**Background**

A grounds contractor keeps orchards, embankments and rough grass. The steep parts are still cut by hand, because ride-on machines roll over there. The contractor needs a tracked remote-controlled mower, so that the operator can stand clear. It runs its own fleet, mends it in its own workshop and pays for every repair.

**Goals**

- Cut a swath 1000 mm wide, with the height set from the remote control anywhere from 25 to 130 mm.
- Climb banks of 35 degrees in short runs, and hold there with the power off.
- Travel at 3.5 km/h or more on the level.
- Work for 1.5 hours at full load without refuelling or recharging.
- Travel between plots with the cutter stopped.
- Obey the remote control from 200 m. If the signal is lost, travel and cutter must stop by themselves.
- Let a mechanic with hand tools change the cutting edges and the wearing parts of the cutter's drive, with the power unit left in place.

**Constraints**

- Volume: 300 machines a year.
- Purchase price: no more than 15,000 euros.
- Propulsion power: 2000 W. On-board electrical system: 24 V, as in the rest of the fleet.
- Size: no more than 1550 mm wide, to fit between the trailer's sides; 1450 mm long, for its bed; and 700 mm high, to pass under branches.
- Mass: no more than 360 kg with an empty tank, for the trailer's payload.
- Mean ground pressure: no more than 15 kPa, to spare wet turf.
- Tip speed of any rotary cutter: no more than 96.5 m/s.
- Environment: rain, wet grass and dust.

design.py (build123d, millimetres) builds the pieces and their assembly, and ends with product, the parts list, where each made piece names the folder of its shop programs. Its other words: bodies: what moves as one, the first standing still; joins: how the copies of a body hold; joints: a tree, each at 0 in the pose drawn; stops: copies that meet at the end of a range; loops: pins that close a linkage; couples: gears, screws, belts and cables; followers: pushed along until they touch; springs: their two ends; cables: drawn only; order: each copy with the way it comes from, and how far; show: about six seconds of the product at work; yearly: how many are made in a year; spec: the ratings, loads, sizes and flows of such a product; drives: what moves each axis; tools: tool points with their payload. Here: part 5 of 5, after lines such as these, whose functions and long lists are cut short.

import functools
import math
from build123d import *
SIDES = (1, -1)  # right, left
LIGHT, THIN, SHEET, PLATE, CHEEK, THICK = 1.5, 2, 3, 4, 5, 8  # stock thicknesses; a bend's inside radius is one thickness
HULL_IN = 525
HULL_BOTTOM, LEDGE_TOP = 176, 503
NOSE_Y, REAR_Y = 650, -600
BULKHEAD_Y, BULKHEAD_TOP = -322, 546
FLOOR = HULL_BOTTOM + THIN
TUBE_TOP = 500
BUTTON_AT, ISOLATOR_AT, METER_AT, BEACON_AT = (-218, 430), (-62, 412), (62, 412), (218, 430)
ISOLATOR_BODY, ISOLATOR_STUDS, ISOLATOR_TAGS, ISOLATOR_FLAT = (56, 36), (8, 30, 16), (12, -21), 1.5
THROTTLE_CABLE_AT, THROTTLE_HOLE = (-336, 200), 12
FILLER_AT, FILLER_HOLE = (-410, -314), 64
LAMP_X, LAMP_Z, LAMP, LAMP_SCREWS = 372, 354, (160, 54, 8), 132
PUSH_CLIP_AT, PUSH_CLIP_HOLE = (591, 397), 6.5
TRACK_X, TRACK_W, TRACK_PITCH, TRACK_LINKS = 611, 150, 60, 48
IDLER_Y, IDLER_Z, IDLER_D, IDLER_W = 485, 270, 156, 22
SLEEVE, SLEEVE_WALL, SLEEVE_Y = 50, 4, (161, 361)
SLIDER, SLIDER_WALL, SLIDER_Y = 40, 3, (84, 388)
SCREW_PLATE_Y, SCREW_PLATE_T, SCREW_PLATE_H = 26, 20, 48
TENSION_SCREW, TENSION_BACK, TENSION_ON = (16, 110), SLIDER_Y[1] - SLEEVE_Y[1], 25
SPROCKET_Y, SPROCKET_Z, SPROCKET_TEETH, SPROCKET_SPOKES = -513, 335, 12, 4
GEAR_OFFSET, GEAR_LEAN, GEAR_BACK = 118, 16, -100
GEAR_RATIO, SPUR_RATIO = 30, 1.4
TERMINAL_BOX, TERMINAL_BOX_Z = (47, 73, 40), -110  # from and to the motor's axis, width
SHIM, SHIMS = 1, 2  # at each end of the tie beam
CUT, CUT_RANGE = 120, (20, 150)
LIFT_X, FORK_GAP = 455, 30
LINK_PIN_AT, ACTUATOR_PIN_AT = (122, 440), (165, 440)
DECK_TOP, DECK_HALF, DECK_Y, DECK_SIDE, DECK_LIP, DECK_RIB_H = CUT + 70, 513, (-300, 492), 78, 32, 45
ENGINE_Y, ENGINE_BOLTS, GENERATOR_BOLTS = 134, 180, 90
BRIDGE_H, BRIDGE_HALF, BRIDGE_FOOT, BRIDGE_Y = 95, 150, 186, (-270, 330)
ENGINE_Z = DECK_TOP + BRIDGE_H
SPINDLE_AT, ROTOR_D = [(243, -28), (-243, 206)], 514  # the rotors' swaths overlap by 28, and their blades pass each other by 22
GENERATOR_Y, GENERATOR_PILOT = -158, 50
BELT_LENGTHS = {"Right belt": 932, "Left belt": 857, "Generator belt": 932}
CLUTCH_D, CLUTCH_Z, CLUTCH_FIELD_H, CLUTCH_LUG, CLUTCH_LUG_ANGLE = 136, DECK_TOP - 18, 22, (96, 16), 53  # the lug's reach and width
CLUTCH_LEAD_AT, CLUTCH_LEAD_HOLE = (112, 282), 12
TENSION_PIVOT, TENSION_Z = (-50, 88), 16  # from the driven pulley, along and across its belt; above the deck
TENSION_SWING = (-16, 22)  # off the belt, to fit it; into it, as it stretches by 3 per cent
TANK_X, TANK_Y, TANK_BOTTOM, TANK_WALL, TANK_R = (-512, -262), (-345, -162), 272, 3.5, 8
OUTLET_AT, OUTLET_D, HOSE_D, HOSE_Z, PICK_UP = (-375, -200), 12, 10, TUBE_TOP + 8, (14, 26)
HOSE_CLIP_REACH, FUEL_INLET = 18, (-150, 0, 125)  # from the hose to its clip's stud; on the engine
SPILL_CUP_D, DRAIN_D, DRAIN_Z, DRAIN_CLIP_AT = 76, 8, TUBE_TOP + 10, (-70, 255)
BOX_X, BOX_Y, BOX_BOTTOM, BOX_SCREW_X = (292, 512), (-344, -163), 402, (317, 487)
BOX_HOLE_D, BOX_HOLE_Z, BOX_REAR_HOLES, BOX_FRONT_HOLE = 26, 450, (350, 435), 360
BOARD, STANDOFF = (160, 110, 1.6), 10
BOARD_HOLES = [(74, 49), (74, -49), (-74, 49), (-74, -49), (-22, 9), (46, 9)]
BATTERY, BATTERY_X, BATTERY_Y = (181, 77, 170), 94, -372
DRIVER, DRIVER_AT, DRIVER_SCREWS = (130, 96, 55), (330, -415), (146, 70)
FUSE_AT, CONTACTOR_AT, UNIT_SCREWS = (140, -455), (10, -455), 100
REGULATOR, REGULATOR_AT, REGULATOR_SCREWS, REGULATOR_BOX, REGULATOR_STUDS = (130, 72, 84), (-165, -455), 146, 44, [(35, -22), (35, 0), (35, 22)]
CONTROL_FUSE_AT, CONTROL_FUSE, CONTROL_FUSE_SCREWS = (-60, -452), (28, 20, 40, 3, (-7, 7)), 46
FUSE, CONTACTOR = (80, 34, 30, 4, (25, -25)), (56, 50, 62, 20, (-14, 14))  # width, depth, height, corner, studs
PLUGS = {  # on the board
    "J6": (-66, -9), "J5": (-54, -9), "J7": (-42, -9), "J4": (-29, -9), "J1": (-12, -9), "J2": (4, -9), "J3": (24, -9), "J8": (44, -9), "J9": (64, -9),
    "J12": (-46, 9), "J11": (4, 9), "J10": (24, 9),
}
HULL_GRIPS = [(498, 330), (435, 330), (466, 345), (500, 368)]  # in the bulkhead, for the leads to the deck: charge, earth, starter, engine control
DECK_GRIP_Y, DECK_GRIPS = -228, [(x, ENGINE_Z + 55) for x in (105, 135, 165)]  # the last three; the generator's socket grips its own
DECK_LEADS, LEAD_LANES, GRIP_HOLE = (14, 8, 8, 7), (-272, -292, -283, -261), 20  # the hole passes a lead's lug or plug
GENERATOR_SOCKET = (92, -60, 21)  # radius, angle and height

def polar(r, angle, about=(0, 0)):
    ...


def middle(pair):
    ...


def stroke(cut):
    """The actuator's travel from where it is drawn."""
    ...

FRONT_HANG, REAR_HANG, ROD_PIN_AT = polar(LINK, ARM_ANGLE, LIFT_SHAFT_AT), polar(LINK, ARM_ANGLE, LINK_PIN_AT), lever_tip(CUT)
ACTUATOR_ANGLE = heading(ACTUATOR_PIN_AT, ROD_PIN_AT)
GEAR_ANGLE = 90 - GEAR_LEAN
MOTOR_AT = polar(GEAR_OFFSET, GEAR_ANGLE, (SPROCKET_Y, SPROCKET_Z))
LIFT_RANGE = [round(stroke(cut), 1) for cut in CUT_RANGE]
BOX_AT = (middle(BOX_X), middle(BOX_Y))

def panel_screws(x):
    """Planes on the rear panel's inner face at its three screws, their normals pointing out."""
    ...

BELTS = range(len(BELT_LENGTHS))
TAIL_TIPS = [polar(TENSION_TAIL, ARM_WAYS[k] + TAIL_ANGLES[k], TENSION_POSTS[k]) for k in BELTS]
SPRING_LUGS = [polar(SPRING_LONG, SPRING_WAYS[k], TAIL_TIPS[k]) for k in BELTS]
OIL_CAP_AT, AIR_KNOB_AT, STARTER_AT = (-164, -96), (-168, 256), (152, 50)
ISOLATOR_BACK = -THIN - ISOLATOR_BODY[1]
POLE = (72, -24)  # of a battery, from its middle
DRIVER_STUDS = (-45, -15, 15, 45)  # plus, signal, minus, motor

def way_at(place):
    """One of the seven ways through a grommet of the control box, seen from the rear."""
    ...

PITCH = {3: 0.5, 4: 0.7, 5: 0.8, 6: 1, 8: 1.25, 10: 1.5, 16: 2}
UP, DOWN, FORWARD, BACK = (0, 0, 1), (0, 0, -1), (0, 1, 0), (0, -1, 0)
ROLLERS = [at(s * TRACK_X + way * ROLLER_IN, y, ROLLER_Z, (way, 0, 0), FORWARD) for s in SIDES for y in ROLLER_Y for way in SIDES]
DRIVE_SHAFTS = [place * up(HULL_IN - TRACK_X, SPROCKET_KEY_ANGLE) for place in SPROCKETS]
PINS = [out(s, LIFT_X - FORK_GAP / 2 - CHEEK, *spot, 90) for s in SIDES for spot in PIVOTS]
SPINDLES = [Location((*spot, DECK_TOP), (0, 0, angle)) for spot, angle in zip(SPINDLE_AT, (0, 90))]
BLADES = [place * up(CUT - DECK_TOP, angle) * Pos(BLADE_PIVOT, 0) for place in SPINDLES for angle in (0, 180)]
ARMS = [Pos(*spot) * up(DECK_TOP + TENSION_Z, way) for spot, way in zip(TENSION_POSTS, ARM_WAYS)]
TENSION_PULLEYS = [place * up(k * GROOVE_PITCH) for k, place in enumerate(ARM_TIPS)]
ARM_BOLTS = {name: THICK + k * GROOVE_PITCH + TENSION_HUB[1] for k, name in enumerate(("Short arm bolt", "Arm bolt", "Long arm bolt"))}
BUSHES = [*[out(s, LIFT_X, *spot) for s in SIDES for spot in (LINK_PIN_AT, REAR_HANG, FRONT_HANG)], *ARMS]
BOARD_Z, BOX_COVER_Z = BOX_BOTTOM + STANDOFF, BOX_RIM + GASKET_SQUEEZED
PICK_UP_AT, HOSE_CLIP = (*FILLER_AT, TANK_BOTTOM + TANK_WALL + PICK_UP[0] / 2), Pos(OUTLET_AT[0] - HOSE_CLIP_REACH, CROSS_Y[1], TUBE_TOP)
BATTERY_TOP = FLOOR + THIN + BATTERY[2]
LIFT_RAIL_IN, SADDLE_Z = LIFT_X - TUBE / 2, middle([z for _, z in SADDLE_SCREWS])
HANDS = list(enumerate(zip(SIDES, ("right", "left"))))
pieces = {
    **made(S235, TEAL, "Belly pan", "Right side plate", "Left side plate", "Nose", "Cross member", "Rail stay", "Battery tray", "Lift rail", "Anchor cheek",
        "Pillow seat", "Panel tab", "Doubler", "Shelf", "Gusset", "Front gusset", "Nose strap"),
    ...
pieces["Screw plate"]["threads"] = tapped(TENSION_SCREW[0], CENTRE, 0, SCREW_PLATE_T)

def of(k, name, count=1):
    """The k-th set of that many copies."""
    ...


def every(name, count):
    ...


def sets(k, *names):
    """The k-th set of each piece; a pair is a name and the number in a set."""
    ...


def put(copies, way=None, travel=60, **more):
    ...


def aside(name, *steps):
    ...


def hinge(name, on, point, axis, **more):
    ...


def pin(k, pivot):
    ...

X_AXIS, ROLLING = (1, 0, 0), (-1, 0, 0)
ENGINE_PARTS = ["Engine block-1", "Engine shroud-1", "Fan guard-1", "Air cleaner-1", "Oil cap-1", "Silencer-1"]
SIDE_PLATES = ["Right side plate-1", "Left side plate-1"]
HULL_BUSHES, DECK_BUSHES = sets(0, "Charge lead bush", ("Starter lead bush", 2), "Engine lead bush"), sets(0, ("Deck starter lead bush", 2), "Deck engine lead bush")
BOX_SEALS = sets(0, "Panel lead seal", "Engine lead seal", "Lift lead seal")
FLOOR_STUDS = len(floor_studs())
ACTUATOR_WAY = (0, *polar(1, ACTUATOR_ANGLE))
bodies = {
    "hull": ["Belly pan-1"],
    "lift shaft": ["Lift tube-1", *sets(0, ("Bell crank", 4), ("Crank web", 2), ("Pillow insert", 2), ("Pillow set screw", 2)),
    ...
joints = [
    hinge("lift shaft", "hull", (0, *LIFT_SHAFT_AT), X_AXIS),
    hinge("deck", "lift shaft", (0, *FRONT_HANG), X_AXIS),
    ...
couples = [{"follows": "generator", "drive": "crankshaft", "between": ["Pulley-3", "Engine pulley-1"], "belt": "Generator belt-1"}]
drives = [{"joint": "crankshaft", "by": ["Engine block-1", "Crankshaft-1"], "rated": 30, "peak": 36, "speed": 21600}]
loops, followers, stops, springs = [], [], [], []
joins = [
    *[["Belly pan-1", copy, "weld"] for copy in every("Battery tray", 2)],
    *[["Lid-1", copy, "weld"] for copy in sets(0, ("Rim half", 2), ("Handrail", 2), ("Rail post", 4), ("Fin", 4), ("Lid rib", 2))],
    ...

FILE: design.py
for k, (s, hand) in HANDS:
    n, x = k + 1, s * TRACK_X
    sprocket_, carrier_, motor_, slider_, idler_, screw_, link_, case_, rod_, spindle_ = (
        f"{hand} {name}" for name in ("sprocket", "planet carrier", "motor", "tensioner", "idler", "tension screw", "link", "actuator", "lift", "spindle")
    )
    bodies |= {
        sprocket_: sets(k, "Sprocket", "Gearbox output", "Sprocket key", "Sprocket set screw", "Sprocket dog screw", "Shaft bearing inner ring"),
        carrier_: sets(k, "Gearbox carrier"),
        motor_: sets(k, "Motor rotor", "Gearbox input"),
        slider_: sets(k, "Slider", "Slider cap", ("Fork half", 2), "Fork brace", "Idler axle", ("Idler bearing inner ring", 2), ("Idler spacer", 2), ("Idler bolt", 2)),
        idler_: sets(k, "Idler", ("Idler bearing outer ring", 2), ("Idler circlip", 2)),
        screw_: sets(k, "Tension screw"),
        link_: [f"Lift link-{n}", *of(k, "Pivot bush", 3)[:2]],
        case_: sets(k, "Actuator case"),
        rod_: sets(k, "Actuator rod"),
        spindle_: [
            *sets(k, "Spindle", ("Spindle bearing inner ring", 2), ("Spindle key", 2), "Blade hub", "Blade carrier", ("Carrier bolt", 2), ("Blade bush", 2),
                ("Blade bolt", 2), ("Blade nut", 2), "Pulley"),
            *sets(k, "End washer", "End bolt"), *sets(k + 2, "End washer", "End bolt"),
        ],
    }
    turns, unscrewed = 360 / PITCH[TENSION_SCREW[0]], SLIDER_Y[0] - CHEEK - SCREW_PLATE_Y + 2
    joints += [
        hinge(sprocket_, "hull", (x, SPROCKET_Y, SPROCKET_Z), ROLLING),
        hinge(carrier_, "hull", (s * (HULL_IN - 50), *MOTOR_AT), ROLLING),
        hinge(motor_, "hull", (s * (HULL_IN + GEAR_BACK), *MOTOR_AT), ROLLING),
        {"name": screw_, "type": "screw", "on": "hull", "moves": screw_, "at": [x, SCREW_PLATE_Y, IDLER_Z], "axis": list(FORWARD), "pitch": PITCH[TENSION_SCREW[0]],
            "range": [-unscrewed * turns, TENSION_ON * turns], "comes_out": True},
        {"name": slider_, "type": "slide", "on": "hull", "moves": slider_, "at": [x, middle(SLEEVE_Y), IDLER_Z], "axis": list(FORWARD),
            "range": [-TENSION_BACK, TENSION_ON]},
        hinge(idler_, slider_, (x, IDLER_Y, IDLER_Z), ROLLING),
        hinge(link_, "hull", (s * LIFT_X, *LINK_PIN_AT), X_AXIS),
        hinge(case_, "hull", (s * LIFT_X, *ACTUATOR_PIN_AT), X_AXIS),
        {"name": rod_, "type": "slide", "on": case_, "moves": rod_, "at": [s * LIFT_X, *ROD_PIN_AT], "axis": list(ACTUATOR_WAY), "range": LIFT_RANGE},
        hinge(spindle_, "deck", (*SPINDLE_AT[k], DECK_TOP), DOWN),
    ]
    loops += [
        {"between": [link_, "deck"], "at": [s * LIFT_X, *REAR_HANG], "axis": list(X_AXIS)},
        {"between": [rod_, "lift shaft"], "at": [s * LIFT_X, *ROD_PIN_AT], "axis": list(X_AXIS)},
    ]
    stops.append({"joint": slider_, "at": -TENSION_BACK, "between": [f"Fork half-{2 * n}", f"Sleeve-{n}"]})
    stops += [{"joint": rod_, "at": end, "between": sets(k, "Actuator rod", "Actuator case")} for end in LIFT_RANGE]
    followers.append({"joint": slider_, "between": sets(k, "Slider cap", "Tension screw"),
        "toward": -1})  # the track's pull, not a spring, keeps it on the screw
    couples += [
        {"follows": carrier_, "drive": sprocket_, "ratio": -SPUR_RATIO, "between": sets(k, "Gearbox carrier", "Gearbox output"), "unit": True},
        {"follows": motor_, "drive": carrier_, "ratio": GEAR_RATIO / SPUR_RATIO, "between": sets(k, "Gearbox input", "Gearbox carrier"), "unit": True},
        {"follows": idler_, "drive": sprocket_, "between": sets(k, "Idler", "Sprocket"), "belt": f"Track-{n}"},
        {"follows": spindle_, "drive": "crankshaft", "between": [f"Pulley-{n}", "Clutch rotor-1"], "belt": f"{hand.title()} belt-1"},
    ]
    drives += [
        {"joint": sprocket_, "by": sets(k, "Motor stator", "Motor rotor"), "rated": 81, "peak": 190, "speed": 600, "brake": True},
        {"joint": rod_, "by": sets(k, "Actuator case", "Actuator rod"), "rated": 2500, "peak": 3000, "speed": 7,
            "brake": True},
    ]
    for j in range(k * len(ROLLERS) // 2, n * len(ROLLERS) // 2):
        name = f"roller {j + 1}"
        bodies[name] = sets(j, "Roller", "Roller bearing outer ring", "Roller circlip")
        joints.append(hinge(name, "hull", ROLLERS[j].position, ROLLING))
        couples.append({"follows": name, "drive": sprocket_, "between": [f"Roller-{j + 1}", f"Sprocket-{n}"], "belt": f"Track-{n}"})
    for j in (2 * k, 2 * k + 1):
        bodies[f"blade {j + 1}"] = of(j, "Blade")
        joints.append(hinge(f"blade {j + 1}", spindle_, BLADES[j].position, DOWN, holds_by="load"))
    welds = {
        SIDE_PLATES[k]: ["Belly pan-1", "Nose-1", *every("Cross member", 2),
            *sets(k, "Rail stay", "Pillow seat", ("Panel tab", 3), "Doubler", "Shelf", ("Gusset", 2), "Front gusset", "Nose strap")],
        f"Nose strap-{n}": ["Nose-1"],
        f"Lift rail-{n}": ["Cross member-2", f"Rail stay-{n}", *of(k, "Anchor cheek", 2)],
        f"Shelf-{n}": sets(k, ("Gusset", 2), "Front gusset", "Beam", "Pedestal"),
        f"Beam-{n}": of(k, "Roller axle", 4),
        f"Pedestal-{n}": sets(k, "Sleeve", ("Screw cheek", 2)),
        f"Screw plate-{n}": of(k, "Screw cheek", 2),
        f"Slider-{n}": sets(k, "Slider cap", ("Fork half", 2)),
        f"Fork brace-{n}": of(k, "Fork half", 2),
        f"Handrail-{n}": of(k, "Rail post", 2),
    }
    presses = {
        f"Idler-{n}": of(k, "Idler bearing outer ring", 2),
        f"Shaft flange-{n}": of(k, "Shaft bearing outer ring"),
        f"Gearbox output-{n}": of(k, "Shaft bearing inner ring"),
        f"Spindle-{n}": of(k, "Spindle bearing inner ring", 2),
        f"Spindle housing-{n}": of(k, "Spindle bearing outer ring", 2),
        f"Lift link-{n}": of(k, "Pivot bush", 3)[:2],
        f"Front lug-{n}": of(k, "Pivot bush", 3)[2:],
    }
    joins += [[a, b, kind] for kind, pairs in (("weld", welds), ("press", presses)) for a, others in pairs.items() for b in others]
    joins.append([f"Oil plug grommet-{n}", SIDE_PLATES[k], "snap"])

# Each spring pulls 210 N, and keeps some 200 N in its belt's slack strand; the arm takes up 30 mm of belt.
tensioners = []
for k, belt, bolt, arm in zip(BELTS, BELT_LENGTHS, ARM_BOLTS, (*every("Tension arm", 2), "Generator arm-1")):
    arm_, wheel_, (wheel, hub, post, spring) = f"{belt.lower()} arm", f"{belt.lower()} idler", sets(k, "Tension pulley", "Tension hub", "Tension post", "Tension spring")
    bush, clip, spacers = f"Pivot bush-{len(BUSHES) - len(ARMS) + k + 1}", f"Pin clip-{len(PINS) + k + 1}", every("Pulley spacer", 3)[k - 1:2 * k - 1] if k else []
    bodies |= {arm_: [arm, bush, *spacers, hub, f"{bolt}-1"], wheel_: [wheel]}
    joints += [hinge(arm_, "deck", ARMS[k].position, UP, range=list(TENSION_SWING)), hinge(wheel_, arm_, TENSION_PULLEYS[k].position, DOWN)]
    couples.append({"follows": wheel_, "drive": "crankshaft", "between": [wheel, "Clutch rotor-1" if k < 2 else "Engine pulley-1"], "belt": f"{belt}-1", "crossed": True})
    springs.append({"copy": spring, "from": [arm_, [*TAIL_TIPS[k], DECK_TOP + TENSION_Z]], "to": ["deck", [*SPRING_LUGS[k], DECK_TOP + TENSION_Z]]})
    followers.append({"joint": arm_, "between": [wheel, f"{belt}-1"], "toward": 1})
    joins += [[arm, bush, "press"], [clip, post, "snap"]]
    tensioners.append([
        aside(arm_, put(arm), put(bush, DOWN, 30), *[put(copy, UP, 30) for copy in spacers], put([hub, wheel], UP, 30), put(f"{bolt}-1", UP, 70)),
        put(f"@{arm_}", UP, 60), put(clip, -Plane(ARMS[k]).x_dir, 16), put(spring, UP, 40),
    ])

# The hull is welded first.
order = [
    put("Belly pan-1"), put(every("Floor stud", FLOOR_STUDS), DOWN, 20), put(every("Battery tray", 2), UP), *[put(SIDE_PLATES[k], (s, 0, 0)) for k, (s, _) in HANDS],
    put([*every("Cross member", 2), *every("Rail stay", 2)], UP), put(sets(0, ("Strap stud", 2), ("Box stud", 4), "Hose clip stud"), UP, 20),
    put(every("Cradle stud", 2), DOWN, 20),
]
for k, (s, hand) in HANDS:
    outside, inside = (s, 0, 0), (-s, 0, 0)
    order += [
        put(of(k, "Lift rail"), UP), put(of(k, "Anchor cheek", 2), UP, 120), put(sets(k, "Pillow seat", ("Panel tab", 3)), inside), put(of(k, "Doubler"), outside),
        put(of(k, "Shelf"), outside), put(sets(k, ("Gusset", 2), "Front gusset"), outside), put(of(k, "Beam"), DOWN), put(of(k, "Roller axle", 4), DOWN),
        put(of(k, "Pedestal"), UP), put(sets(k, "Sleeve", "Screw plate"), UP), put(of(k, "Screw cheek", 2), UP),
    ]
order += [put("Nose-1", FORWARD, 150), *[put(of(k, "Nose strap"), path=[[-s * 30, 0, 0], [0, -100, 0], [0, 0, -300]]) for k, (s, _) in HANDS]]

# Idlers
for k, (s, hand) in HANDS:
    outside, inside = (s, 0, 0), (-s, 0, 0)
    order += [
        aside(
            f"{hand} idler", put(of(k, "Idler")), put(of(2 * k, "Idler circlip"), outside), put(of(2 * k + 1, "Idler circlip"), inside),
            put(sets(2 * k, "Idler bearing outer ring", "Idler bearing inner ring"), outside), put(of(k, "Idler axle"), inside, 100),
            put(sets(2 * k + 1, "Idler bearing outer ring", "Idler bearing inner ring"), inside), put(of(2 * k, "Idler spacer"), outside),
            put(of(2 * k + 1, "Idler spacer"), inside),
        ),
        aside(
            f"{hand} slider", put(of(k, "Slider")), put(of(k, "Slider cap"), BACK), *[put(copy, FORWARD, 120) for copy in of(k, "Fork half", 2)],
            put(of(k, "Fork brace"), FORWARD, 120),
            put(f"@{hand} idler", FORWARD, 120), put(of(2 * k, "Idler bolt"), outside, 22), put(of(2 * k + 1, "Idler bolt"), inside, 22),
        ),
        put(f"@{hand} slider", FORWARD, 600), put(of(k, "Tension screw"), BACK, 75),
    ]

# Rear bay and track drives
order += [put([*every("Motor driver", 2), "Main fuse-1", "Control fuse-1", "Contactor-1", "Regulator-1"], UP, 100),
    put(every("Floor nut", FLOOR_STUDS), path=[[0, 0, 100], [0, -30, 0], [0, 0, 300]]),
    put("Tank cradle-1", path=[[0, 0, -13], [0, 300, 0], [0, 0, -400]]), put("Cradle nut-1", path=[[0, 0, -15], [0, -60, 0], [0, 0, 200]]), put("Cradle nut-2", DOWN, 400)]
for k, (s, hand) in HANDS:
    outside, inside = (s, 0, 0), (-s, 0, 0)
    order += [
        put(of(k, "Oil plug grommet"), outside, 20),
        aside(
            f"{hand} gearmotor", put(sets(k, "Gearbox case", "Gearbox output", "Gearbox carrier", "Gearbox input")),
            put(sets(k, "Motor stator", "Motor rotor", "Motor brake"), inside), put(of(k, "Motor screw", 4), inside, 30),
        ),
        put(f"@{hand} gearmotor", path=[[-s * 155, 0, 0], [0, 0, 300]]),
        aside(f"{hand} flange", put(of(k, "Shaft flange")), put(sets(k, "Shaft bearing outer ring", "Shaft bearing inner ring"), inside, 30)),
        put(f"@{hand} flange", outside, 160), put(of(k, "Flange screw", 4), outside, 30),
        put(of(k, "Sprocket key"), Plane(DRIVE_SHAFTS[k]).x_dir, 20), put(of(k, "Sprocket"), outside, 120),
        put(of(k, "Sprocket set screw"), Plane(DRIVE_SHAFTS[k]).x_dir, 20), put(of(k, "Sprocket dog screw"), Plane(DRIVE_SHAFTS[k]).y_dir, 22),
    ]
order += [
    aside("tie", put("Tie beam-1"), *[put(of(k, "Tie plate"), (s, 0, 0)) for k, (s, _) in HANDS]), put("@tie", BACK, 160),
    *[put(copy, (0, *polar(1, GEAR_ANGLE + 90)), 100) for copy in every("Tie shim", 2 * SHIMS)],
    *[put(of(k, "Tie screw", 4), path=[[-s * 300, 0, 0], [0, *polar(80, GEAR_ANGLE + 90)], [0, -100, 0]]) for k, (s, _) in HANDS],
    *[put(sets(k, "Lamp housing", ("Lamp reflector", 2)), FORWARD, 30) for k in (0, 1)], put(every("Lamp screw", 4), path=[[0, -170, 0], [0, 0, -300]]),
    put("Rubbing pad-1", (-1, 0, 0)), put(["Rubbing pad-2", "Long rubbing pad-1"], X_AXIS), put(every("Pad screw", 6)[:2], X_AXIS, 15),
    put(every("Pad screw", 6)[2:], (-1, 0, 0), 15),
    put("Saddle clip-1", (-1, 0, 0)), put("Push clip-1", path=[[-60, 0, 0], [0, -100, 0], [0, 0, -400]]),
    *[put(of(k, "Wall clip", 2), (-s, 0, 0), 15) for k, (s, _) in HANDS], put("Drain clip-1", X_AXIS, 15),
    put(HULL_BUSHES, FORWARD, 15),
    put(every("Side screw", 6)[:2], X_AXIS, 20), put(every("Side nut", 6)[:2], (-1, 0, 0), 15), put(every("Side screw", 6)[2:], (-1, 0, 0), 20),
    put(every("Side nut", 6)[2:], X_AXIS, 15),
    put(every("Battery", 2), path=[[0, 0, 100], [0, -70, 0], [0, 0, 250]]), put("Battery bar-1", path=[[0, 0, 15], [0, -45, 0], [0, 0, 250]]),
    put(every("Battery bolt", 2), DOWN, 200), put(every("Battery nut", 2), path=[[0, 0, 20], [0, -60, 0], [0, 0, 200]]),
]

# Each track goes over its sprocket and idler while the rollers are off, with 130 mm of slack; the rollers then slide onto their axles inside it.
order.append(put(every("Track", 2), in_place="wound"))
for j, place in enumerate(ROLLERS):
    way = tuple(round(v) for v in Plane(place).z_dir)
    order += [
        aside(f"roller {j + 1}", put(of(j, "Roller")), put(sets(j, "Roller bearing outer ring", "Roller bearing inner ring"), way, 30),
            put(of(j, "Roller circlip"), way, 15)),
        put(f"@roller {j + 1}", way, 40), put(of(j, "Axle washer"), way, 15), put(of(j, "Axle nut"), way, 20),
    ]

# Lift
order += [
    aside("lift shaft", put("Lift tube-1"),
        *[put(copy, (s, 0, 0), 120) for k, (s, _) in HANDS for copy in (f"Bell crank-{2 * k + 2}", f"Crank web-{k + 1}", f"Bell crank-{2 * k + 1}")],
        *[put(sets(k, "Pillow block", "Pillow insert"), (s, 0, 0)) for k, (s, _) in HANDS], put(every("Pillow set screw", 2), BACK, 15)),
    put("@lift shaft", path=[[0, -120, 0], [0, 0, -320]]), put(every("Pillow bolt", 4), path=[[0, -95, 0], [0, 0, -400]]),
]


def pinned(k, pivot):
    copy, clip = pin(k, pivot)
    return [put(copy, path=[[-SIDES[k] * 55, 0, 0], [0, -100 * (pivot == ROD_PIN_AT), 250]]), put(clip, DOWN, 16)]


for k, (s, hand) in HANDS:
    order += [
        aside(f"{hand} link", put(of(k, "Lift link")), put(of(k, "Pivot bush", 3)[:2], (-s, 0, 0), 30)), put(f"@{hand} link", DOWN, 100), *pinned(k, LINK_PIN_AT),
        put(sets(k, "Actuator case", "Actuator rod"), path=[[0, 0, -50], [0, -70, 0], [-s * 120, 0, 0], [0, 0, -400]]), *pinned(k, ACTUATOR_PIN_AT),
        *pinned(k, ROD_PIN_AT),
    ]

# The deck is built on a bench, and raised into the hull.
deck_steps = [put("Deck-1"), put(every("Deck stud", 8), DOWN, 20), put(every("Hatch stud", 4), UP, 20),
    put(sets(0, ("Front lug", 2), ("Rear lug", 4), ("Spring lug", 3)), UP), put("Deck rib-1", UP), put(every("Tension post", 3), DOWN)]
deck_steps += [put(of(k, "Pivot bush", 3)[2:], (-s, 0, 0), 30) for k, (s, _) in HANDS]
for k, (s, hand) in HANDS:
    key_way = Plane(SPINDLES[k]).x_dir
    order.append(aside(
        f"{hand} spindle", put(of(k, "Spindle housing")), put(of(2 * k, "Spindle circlip"), DOWN), put(of(2 * k + 1, "Spindle circlip"), UP),
        put(sets(2 * k, "Spindle bearing outer ring", "Spindle bearing inner ring"), DOWN), put(of(k, "Spindle"), UP, 100),
        put(sets(2 * k + 1, "Spindle bearing outer ring", "Spindle bearing inner ring"), UP, 80), put(of(k, "Spindle key", 2), key_way, 20),
    ))
    deck_steps += [put(f"@{hand} spindle", UP, 80), put(of(k, "Housing bolt", 4), DOWN, 20), put(of(k, "Pulley"), UP), put(of(k + 2, "End washer"), UP, 10),
        put(of(k + 2, "End bolt"), UP, 30)]
deck_steps += [step for steps in tensioners for step in steps]
order.append(aside(
    "power unit", put("Engine bridge-1"), put(every("Bridge stud", 2), DOWN, 20), put("Deck cable bracket-1", UP), put(DECK_BUSHES, BACK, 15),
    put("Bridge grommet-1", UP, 15),
    put([*ENGINE_PARTS, "Crankshaft-1"], UP, 100), put(every("Engine bolt", 4), DOWN, 30), put(["Generator-1", "Generator rotor-1"], UP, 100),
    put(every("Generator bolt", 4), DOWN, 20),
    put(["Crankshaft key-1", "Spindle key-5"], X_AXIS, 20), put(["Engine pulley-1", "Pulley-3"], DOWN, 100), put("End washer-5", DOWN, 20),
    put("End bolt-5", DOWN, 40),
))
# The belts are rolled on with their arms swung back. To change one, the clutch drops out through the hatch.
deck_steps += [put("@power unit", UP, 140), put(every("Bridge bolt", 6), DOWN, 25),
    *[put(of(k, "Bridge nut", 3), path=[[0, 0, 15], [s * 30, 0, 0], [0, 0, 80], [s * 400, 0, 0]]) for k, (s, _) in HANDS], put("Generator belt-1", in_place="wound"),
    put(["Clutch rotor-1", "Clutch field-1"], DOWN, 130), put("Crankshaft washer-1", DOWN, 20), put("Crankshaft bolt-1", DOWN, 40),
    put(["Right belt-1", "Left belt-1"], in_place="wound"), put("Tail pipe-1", DOWN, 220), *[put(of(k, "Tail pipe screw"), (s, 0, 0), 15) for k, (s, _) in HANDS]]
for k, (s, _) in HANDS:
    deck_steps += [put(of(k, "Belt cover"), path=[[0, 0, 13], [s * 68, 0, 0], [0, 0, 100], [0, -300, 0]]), put(of(k, "Cover nut", 3)[:2], UP, 400),
        put(of(k, "Cover nut", 3)[2], path=[[0, 0, 15], [s * 200, 0, 0], [0, 0, 300]])]
deck_steps += [put("Generator hood-1", UP, 220), put(every("Hood nut", 4), UP, 15), put("Hatch-1", DOWN), put(every("Hatch nut", 4), DOWN, 15)]
for k, (s, hand) in HANDS:
    order.append(aside(
        f"{hand} rotor", put(of(k, "Blade hub")), put(of(k, "Blade carrier"), DOWN), put(of(k, "Carrier bolt", 2), DOWN, 20),
        put(of(k, "Blade", 2), DOWN), put(of(k, "Blade bush", 2), DOWN), put(of(k, "Blade bolt", 2), DOWN), put(of(k, "Blade nut", 2), UP, 20),
    ))
    deck_steps += [put(f"@{hand} rotor", DOWN), put(of(k, "End washer"), DOWN, 10), put(of(k, "End bolt"), DOWN, 30)]
deck_steps += [put(every("Skirt", 2), FORWARD), put(every("Skirt strip", 2), FORWARD), put(every("Skirt screw", 8), FORWARD, 25), put(every("Skirt nut", 8), BACK, 15)]
order += [aside("deck", *deck_steps), put("@deck", DOWN, 520), *[step for k in (0, 1) for pivot in (FRONT_HANG, REAR_HANG) for step in pinned(k, pivot)]]

# Tank, controls and covers
order += [
    put("Tank pad-1", path=[[20, 0, 0], [0, 0, 260]]),
    aside("tank", put("Fuel tank-1"), put("Fuel outlet-1", UP, 25), put("Fuel pick-up-1", UP, 260), put("Filler neck-1", UP), put("Spill cup-1", UP, 100)),
    put("@tank", UP, 260), put("Tank strap-1", UP), put(every("Strap nut", 2), UP, 15), put("Hose clip-1", UP, 20), put("Hose clip nut-1", UP, 15),
    aside("control box", put("Control box-1"), *[put(of(k, "Box end"), (-s, 0, 0)) for k, (s, _) in HANDS], put(every("Standoff", len(BOARD_HOLES)), DOWN, 20),
        put(BOX_SEALS[:2], BACK, 20), put(BOX_SEALS[2], FORWARD, 20), put("Control board-1", UP, 100), put(every("Board screw", len(BOARD_HOLES)), UP, 10)),
    put("@control box", UP, 160), put("Box gasket-1", UP), put("Box cover-1", UP), put(every("Box nut", 4), UP, 15), put("Receiver-1", (-1, 0, 0)),
    put(every("Receiver screw", 2), (-1, 0, 0), 15),
    put(every("Cable tie", 4), in_place="tied"),
    aside(
        "rear panel", put("Rear panel-1"), put(["Start button-1", "Voltmeter-1"], BACK), put("Isolator-1", FORWARD), put("Isolator nut-1", BACK), put("Isolator knob-1", BACK),
        put(["Warning lamp-1", "Warning lamp lens-1"], BACK),
        put(["Button nut-1", "Warning lamp nut-1"], FORWARD),
    ),
    put("@rear panel", BACK, 80), put([f"Panel screw-{n}" for n in (1, 2, 4, 5)], BACK, 20), put(["Panel screw-3", "Panel screw-6"], panel_screws(0)[2].z_dir, 20),
    aside(
        "lid", put("Lid-1"), put(every("Rim half", 2), UP), put(every("Rail post", 4), UP), put(every("Handrail", 2), UP), put(every("Fin", 4), UP),
        put(every("Lid rib", 2), DOWN),
        *[put(of(k, "Lid nut", 5), (-s, 0, 0), 15) for k, (s, _) in HANDS],
        put("Lid grommet-1", UP, 20), put(["Throttle base-1", "Throttle lever-1"], UP), put(every("Throttle screw", 2), path=[[-26, 0, 0], [0, 0, 60]]),
        put(every("Throttle nut", 2), X_AXIS, 20),
    ),
    put("@lid", UP, 170), *[put(of(k, "Lid screw", 5), (s, 0, 0), 15) for k, (s, _) in HANDS], put(["Fuel cap-1", "Fuel cap key-1"], UP, 20),
]

# Electrics
# Rails
#   Battery, 24 V: two 12 V 20 Ah batteries in series, then the 125 A main fuse; 16 mm2, rated 105 degrees.
#   Charge, 28 V 90 A: generator, three single 10 mm2 cores in a sleeve, regulator, and on to the main fuse's output, ahead of the isolator.
#   Drive, 24 V, 100 A rated, 150 A on 40 degrees, 235 A for seconds: isolator and contactor in 25 mm2, then 16 mm2 to each motor driver and to the starter.
#   Control, 24 V 10 A: from the main fuse's output through the 15 A fuse and the isolator's auxiliary contact to the board's plug J1; 1.5 mm2.
#   Logic, 5 V 0.5 A: the board's converter.
#   The red knob cuts drive and control apart, so that coasting motors can't keep the board alive: the contactor opens, the track brakes and the blade brake
#   fall in, the ignition is earthed and the fuel valve shuts. On loss of radio the board does the same with K1, K5 and K7.
# Loads
#   Track motors, 50 A each: own driver, 10 mm2 phase cable; Hall sensors and the coil that lifts the brake in a second cable; speed, direction and enable
#   from J3 and J4.
#   Lift actuators, 2.5 A each, with their own limit switches at the 20 and 150 mm cuts: reversing relays K2 and K3, plugs J10 and J11.
#   Contactor coil: K1, J2. Lamps: K6, J9. The regulator feeds its own fan.
#   On J8, in one lead to the engine's socket: starter solenoid, K4; ignition, earthed when dead, K5; fuel valve, shut when dead, K1; blade clutch, braked when
#   dead, K7. The starter is barred while K7 is closed. With J8 pulled, the blades brake and the engine starves.
#   Start button: J5. Warning lamp: J6. Voltmeter: J7. Receiver, 5 V and six channels: J12.


def run(body, d, *corners):
    """The points and directions of a cable that is laid round these corners at 3.25 diameters' radius."""
    spots = [Vector(*corner) for corner in corners]
    ways = [(b - a).normalized() for a, b in zip(spots, spots[1:])]
    points = [(spots[0], ways[0])]
    for spot, before, after in zip(spots[1:], ways, ways[1:]):
        reach = 3.25 * d * math.tan(math.radians(before.get_angle(after) / 2))
        points += [(spot - before * reach, before), (spot + after * reach, after)]
    return [[body, [round(v, 2) for v in spot], [round(v, 3) for v in way]] for spot, way in [*points, (spots[-1], ways[-1])]]


def cable(d, finish, *corners, on_deck=()):
    """It is fast to the hull, and may hang in a loop from there to the deck."""
    return {"d": d, "finish": finish, "through": run("hull", d, *corners) + (run("deck", d, *on_deck) if on_deck else [])}


def plug(name, hole, place):
    """The corners from a plug on the board out through a grommet, by one of its seven ways."""
    x, y = BOX_AT[0] + PLUGS[name][0], BOX_AT[1] + PLUGS[name][1]
    across, z = hole + way_at(place)[0], BOX_HOLE_Z + way_at(place)[1]
    wall, way = (BOX_Y[1], 1) if hole == BOX_FRONT_HOLE else (BOX_Y[0], -1)
    return [(x, y, BOARD_Z + BOARD[2]), (x, y, z), (across, wall - way * 18, z), (across, wall + way * (42 + 2 * place), z)]


def branch(d, finish, name, hole, place, x, *corners):
    """From a plug along the cross member to that x, and on."""
    start = plug(name, hole, place)
    return cable(d, finish, *start, (x, *start[-1][1:]), *corners)


def stud(unit_at, x, height):
    return unit_at[0] + x, unit_at[1], FLOOR + height + 8


def moved(spot, x=0, y=0, z=0):
    return spot[0] + x, spot[1] + y, spot[2] + z


def level(spot, z):
    return spot[0], spot[1], z


RED, BLACK_LEAD, ORANGE = "#b81c1c rubber", "black rubber", "#d9701a rubber"
POLE_Z = BATTERY_TOP + 4.5
PLUS, MINUS = ((s * (BATTERY_X + POLE[0]), BATTERY_Y + POLE[1], POLE_Z) for s in SIDES)
FUSE_IN, FUSE_OUT = (stud(FUSE_AT, x, FUSE[2]) for x in FUSE[4])
CONTACTOR_IN, CONTACTOR_OUT = (stud(CONTACTOR_AT, x, CONTACTOR[2]) for x in CONTACTOR[4])
CHARGE_PLUS, CHARGE_IN, CHARGE_MINUS = (moved(stud(REGULATOR_AT, x, REGULATOR_BOX), y=y) for x, y in REGULATOR_STUDS)
ISOLATOR_IN, ISOLATOR_OUT = ((ISOLATOR_AT[0] + s * ISOLATOR_STUDS[1] / 2, REAR_Y - ISOLATOR_BACK + ISOLATOR_STUDS[2], ISOLATOR_AT[1]) for s in SIDES)
AUXILIARY_OUT, AUXILIARY_IN = ((ISOLATOR_AT[0] + s * ISOLATOR_TAGS[0] / 2, REAR_Y - ISOLATOR_BACK + 8, ISOLATOR_AT[1] + ISOLATOR_TAGS[1]) for s in SIDES)
RIGHT, LEFT = ({name: stud((s * DRIVER_AT[0], DRIVER_AT[1] + 18 - DRIVER[1] / 2), x, DRIVER[2]) for name,
    x in zip(("plus", "signal", "minus", "motor"), DRIVER_STUDS)} for s in SIDES)
STARTER = (STARTER_AT[0], ENGINE_Y + STARTER_AT[1], ENGINE_Z)
ENGINE_SOCKET, CLUTCH_SOCKET = (STARTER_AT[0], ENGINE_Y, ENGINE_Z + 75), (*polar(CLUTCH_LUG[0], CLUTCH_LUG_ANGLE, (0, ENGINE_Y)), DECK_TOP + 7)
CHARGE_SOCKET = (*polar(*GENERATOR_SOCKET[:2], (0, GENERATOR_Y)), ENGINE_Z + GENERATOR_SOCKET[2])
CHARGE_CORNER = (CHARGE_SOCKET[0] + (LEAD_LANES[0] - CHARGE_SOCKET[1]) / math.tan(math.radians(GENERATOR_SOCKET[1])), LEAD_LANES[0], CHARGE_SOCKET[2])
OUTLET, FUEL_PUMP, DRAIN = (*OUTLET_AT, HOSE_Z), moved(FUEL_INLET, 0, ENGINE_Y, ENGINE_Z), (FILLER_AT[0], FILLER_AT[1] + SPILL_CUP_D / 2 + 10, DRAIN_Z)
CONTROL_IN, CONTROL_OUT = (moved(stud(CONTROL_FUSE_AT, 0, CONTROL_FUSE[2]), y=y) for y in CONTROL_FUSE[4])
WALL_X = HULL_IN - 3.5
G1, G2, G3 = *BOX_REAR_HOLES, BOX_FRONT_HOLE


def to_deck(lane, finish, on_hull, on_deck):
    """Through its bush in the bulkhead, in a sagging loop that is long enough for the deck's whole lift, and through its bush on the deck."""
    (x, z), (deck_x, deck_z), y = HULL_GRIPS[lane], [(BRIDGE_HALF + 15, CHARGE_SOCKET[2]), *DECK_GRIPS][lane], LEAD_LANES[lane]
    arrival = [(deck_x + 26, y, deck_z - 48), (deck_x, y, deck_z), *[(deck_x, DECK_GRIP_Y + 25, deck_z)] * (lane > 0)]
    return cable(DECK_LEADS[lane], finish, *on_hull, (x, BULKHEAD_Y - 42, z), (x, y, z), (x - 26, y, z - 48), on_deck=[*arrival, *on_deck])


def to_lamp(s):
    """Along the side plate, clear of the exhaust."""
    y = PUSH_CLIP_AT[0]
    return [(s * WALL_X, y, SADDLE_Z), (s * WALL_X, y, LAMP_Z), (s * LAMP_X, y, LAMP_Z), (s * LAMP_X, NOSE_Y - 10, LAMP_Z)]


cables = [
    cable(8, RED, moved(PLUS, -2 * POLE[0] - 6), moved(MINUS, 2 * POLE[0] + 6)),
    cable(8, RED, moved(PLUS, y=-6), level(FUSE_IN, POLE_Z), FUSE_IN),
    cable(10, RED, FUSE_OUT, level(FUSE_OUT, ISOLATOR_IN[2]), moved(ISOLATOR_IN, y=100), ISOLATOR_IN),
    cable(10, RED, ISOLATOR_OUT, moved(ISOLATOR_OUT, y=103), moved(CONTACTOR_IN, z=70), CONTACTOR_IN),
    cable(8, RED, CONTACTOR_OUT, moved(CONTACTOR_OUT, z=40), moved(CONTACTOR_OUT, 50, -30, 40), moved(RIGHT["plus"], -50, -40, 47), moved(RIGHT["plus"], z=47),
        RIGHT["plus"]),
    cable(8, RED, moved(CONTACTOR_OUT, y=-5, z=-3.5), moved(CONTACTOR_OUT, y=-55, z=-3.5), moved(LEFT["plus"], y=-65, z=-3.5), moved(LEFT["plus"], y=-7, z=-3.5)),
    cable(8, BLACK_LEAD, moved(MINUS, -6), (LEFT["minus"][0], *MINUS[1:]), moved(LEFT["minus"], y=49, z=-3.5), moved(LEFT["minus"], y=7, z=-3.5)),
    cable(8, BLACK_LEAD, moved(MINUS, y=-6), moved(MINUS, y=-36), moved(MINUS, y=-36, z=-55), moved(RIGHT["minus"], y=13, z=58), RIGHT["minus"]),
    cable(8, BLACK_LEAD, CHARGE_MINUS, level(CHARGE_MINUS, POLE_Z), moved(MINUS, 4.2, -4.2)),
    cable(8, RED, moved(CHARGE_PLUS, y=-7, z=-3.5), moved(CHARGE_PLUS, y=-38, z=-3.5), moved(FUSE_OUT, y=-60, z=-3.5), moved(FUSE_OUT, y=-5, z=-3.5)),
    to_deck(0, ORANGE, [CHARGE_IN, level(CHARGE_IN, 285), (-40, -422, 285), (230, -422, 285), (HULL_GRIPS[0][0], -412, HULL_GRIPS[0][1])], [CHARGE_CORNER, CHARGE_SOCKET]),
    to_deck(2, RED, [moved(RIGHT["plus"], y=7, z=-3.5), moved(RIGHT["plus"], y=62, z=-3.5), (485, -397, 255)],
        [(150, 60, 303), moved(STARTER, y=-15, z=15), moved(STARTER, y=-15, z=43)]),
    to_deck(1, BLACK_LEAD, [moved(RIGHT["minus"], y=7, z=-3.5), moved(RIGHT["minus"], y=42, z=-3.5)],
        [(105, -40, 292), (ENGINE_BOLTS / 2, ENGINE_Y - ENGINE_BOLTS / 2 - 16, 292)]),
    cable(4, RED, moved(FUSE_OUT, -5, z=-3.5), moved(FUSE_OUT, -35, z=-3.5), (60, -495, 235), moved(CONTROL_IN, y=-36, z=34), moved(CONTROL_IN, z=34), CONTROL_IN),
    cable(4, RED, CONTROL_OUT, level(CONTROL_OUT, AUXILIARY_IN[2]), moved(AUXILIARY_IN, y=50), AUXILIARY_IN),
    branch(4, RED, "J1", G1, 0, AUXILIARY_OUT[0], moved(AUXILIARY_OUT, y=70), AUXILIARY_OUT),
    branch(4, BLACK_LEAD, "J1", G1, 5, MINUS[0] + 45, moved(MINUS, 45), moved(MINUS, 6)),
    branch(4, BLACK_LEAD, "J2", G1, 4, CONTACTOR_AT[0], (CONTACTOR_AT[0], CONTACTOR_AT[1] + 14, 420), (CONTACTOR_AT[0], CONTACTOR_AT[1] + 14, FLOOR + CONTACTOR[2])),
    branch(4, BLACK_LEAD, "J4", G1, 3, LEFT["signal"][0], moved(LEFT["signal"], y=45, z=60), LEFT["signal"]),
    branch(4, BLACK_LEAD, "J5", G1, 2, BUTTON_AT[0], (BUTTON_AT[0], -500, BUTTON_AT[1]), (BUTTON_AT[0], REAR_Y + 28, BUTTON_AT[1])),
    branch(4, BLACK_LEAD, "J6", G1, 6, BEACON_AT[0], (BEACON_AT[0], -500, BEACON_AT[1]), (BEACON_AT[0], REAR_Y + 24, BEACON_AT[1])),
    branch(4, BLACK_LEAD, "J7", G1, 1, METER_AT[0], (METER_AT[0], -520, METER_AT[1]), (METER_AT[0], REAR_Y + 22, METER_AT[1])),
    cable(4, BLACK_LEAD, *plug("J3", G2, 3), moved(RIGHT["signal"], y=35, z=90), RIGHT["signal"]),
    to_deck(3, BLACK_LEAD, plug("J8", G2, 5), [(165, 20, 345), moved(ENGINE_SOCKET, y=-60), ENGINE_SOCKET]),
    {"d": 4, "finish": BLACK_LEAD, "through": run("deck", 4, moved(ENGINE_SOCKET, y=8, z=-8.5), moved(ENGINE_SOCKET, y=8, z=-42), (130, 160, 318), (*CLUTCH_LEAD_AT, 318),
        (*CLUTCH_LEAD_AT, CLUTCH_SOCKET[2]), CLUTCH_SOCKET)},
    cable(5, BLACK_LEAD, *plug("J9", G2, 1), (WALL_X, -389, SADDLE_Z), *to_lamp(1)),
    branch(5, BLACK_LEAD, "J9", G3, 5, -WALL_X, (-WALL_X, -30, SADDLE_Z), *to_lamp(-1)),
    branch(4, BLACK_LEAD, "J12", G3, 6, LIFT_RAIL_IN - 40),
    # The pick-up's hose, the fuel hose, the spill cup's drain and the throttle cable
    cable(7, BLACK_LEAD, moved(PICK_UP_AT, y=PICK_UP[1] / 2), moved(PICK_UP_AT, y=60), level(OUTLET, TANK_BOTTOM + 40), level(OUTLET, TUBE_TOP - 20)),
    cable(HOSE_D, BLACK_LEAD, moved(OUTLET, y=24), moved(OUTLET, y=110), (-385, 60, 375), (-385, 165, 375), on_deck=[moved(FUEL_PUMP, -65), FUEL_PUMP]),
    cable(DRAIN_D, BLACK_LEAD, DRAIN, moved(DRAIN, y=40), (-500, -170, DRAIN_Z), (-500, DRAIN_CLIP_AT[0], DRAIN_Z), (-500, DRAIN_CLIP_AT[0], 400),
        *[(1 + DRAIN_D / 2 - HULL_IN, DRAIN_CLIP_AT[0], z) for z in (310, HULL_BOTTOM)]),
    cable(5, BLACK_LEAD, (-327, 166.2, 563), (*THROTTLE_CABLE_AT, 563), (*THROTTLE_CABLE_AT, 510), (-415, 260, 495), (-415, 420, 495), (-415, 420, 385),
        on_deck=[(-255, 369, 390), (-235, 369, 420), (-200, 369, 420)]),
]
for (k, (s, hand)), driver, name, place in zip(HANDS, (RIGHT, LEFT), ("J10", "J11"), (1, 3)):
    box, into = polar(TERMINAL_BOX[2] / 2, GEAR_ANGLE + 180, polar(TERMINAL_BOX[1] - 10, GEAR_ANGLE - 90, MOTOR_AT)), (0, *polar(1, GEAR_ANGLE))
    for d, finish, start, x in ((12, ORANGE, driver["motor"], 8), (5, BLACK_LEAD, moved(driver["motor"], -15, -10, -8), -10)):
        cables.append({"d": d, "finish": finish, "through": [["hull", list(start), list(UP)],
            ["hull", [s * (HULL_IN + GEAR_BACK + TERMINAL_BOX_Z) + x, *box], list(into)]]})
    start, motor = plug(name, G3, place), polar(160, ACTUATOR_ANGLE - 19, ACTUATOR_PIN_AT)
    start = [*start[:-1], moved(start[-1], y=68)] if s > 0 else [*start, (-431, *start[-1][1:])]
    lead = cable(5, BLACK_LEAD, *start, (s * 431, 0, 480), (s * 431, 230, 480), (s * 390, motor[0], 450), (s * 390, *motor), (s * (LIFT_X - 26), *motor))
    lead["through"][-1][0] = f"{hand} actuator"
    cables.append(lead)

product = {
    "name": "Tracked remote-controlled mower",
    "yearly": 300,
    "pieces": pieces,
    "bodies": bodies,
    "joins": joins,
    "joints": joints,
    "stops": stops,
    "loops": loops,
    "couples": couples,
    "followers": followers,
    "springs": springs,
    "drives": drives,
    "tools": [{"on": "Deck-1", "at": [0, middle(DECK_Y), CUT], "payload_kg": 0}],
    "cables": cables,
    "order": order,
    "show": [
        {"move": {"crankshaft": 720, "right lift": stroke(40)}, "seconds": 2},
        {"move": {"crankshaft": 2160, "right sprocket": 360, "left sprocket": 360}, "seconds": 2.5, "steady": True},
        {"move": {"crankshaft": 2880, "right sprocket": 480, "left sprocket": 240, "right lift": stroke(CUT_RANGE[1] - 2)}, "seconds": 2},
    ],
    "spec": {"size": [1372, 1287, 624], "grams": 295000, "volts": 24, "watts": 2000},
}
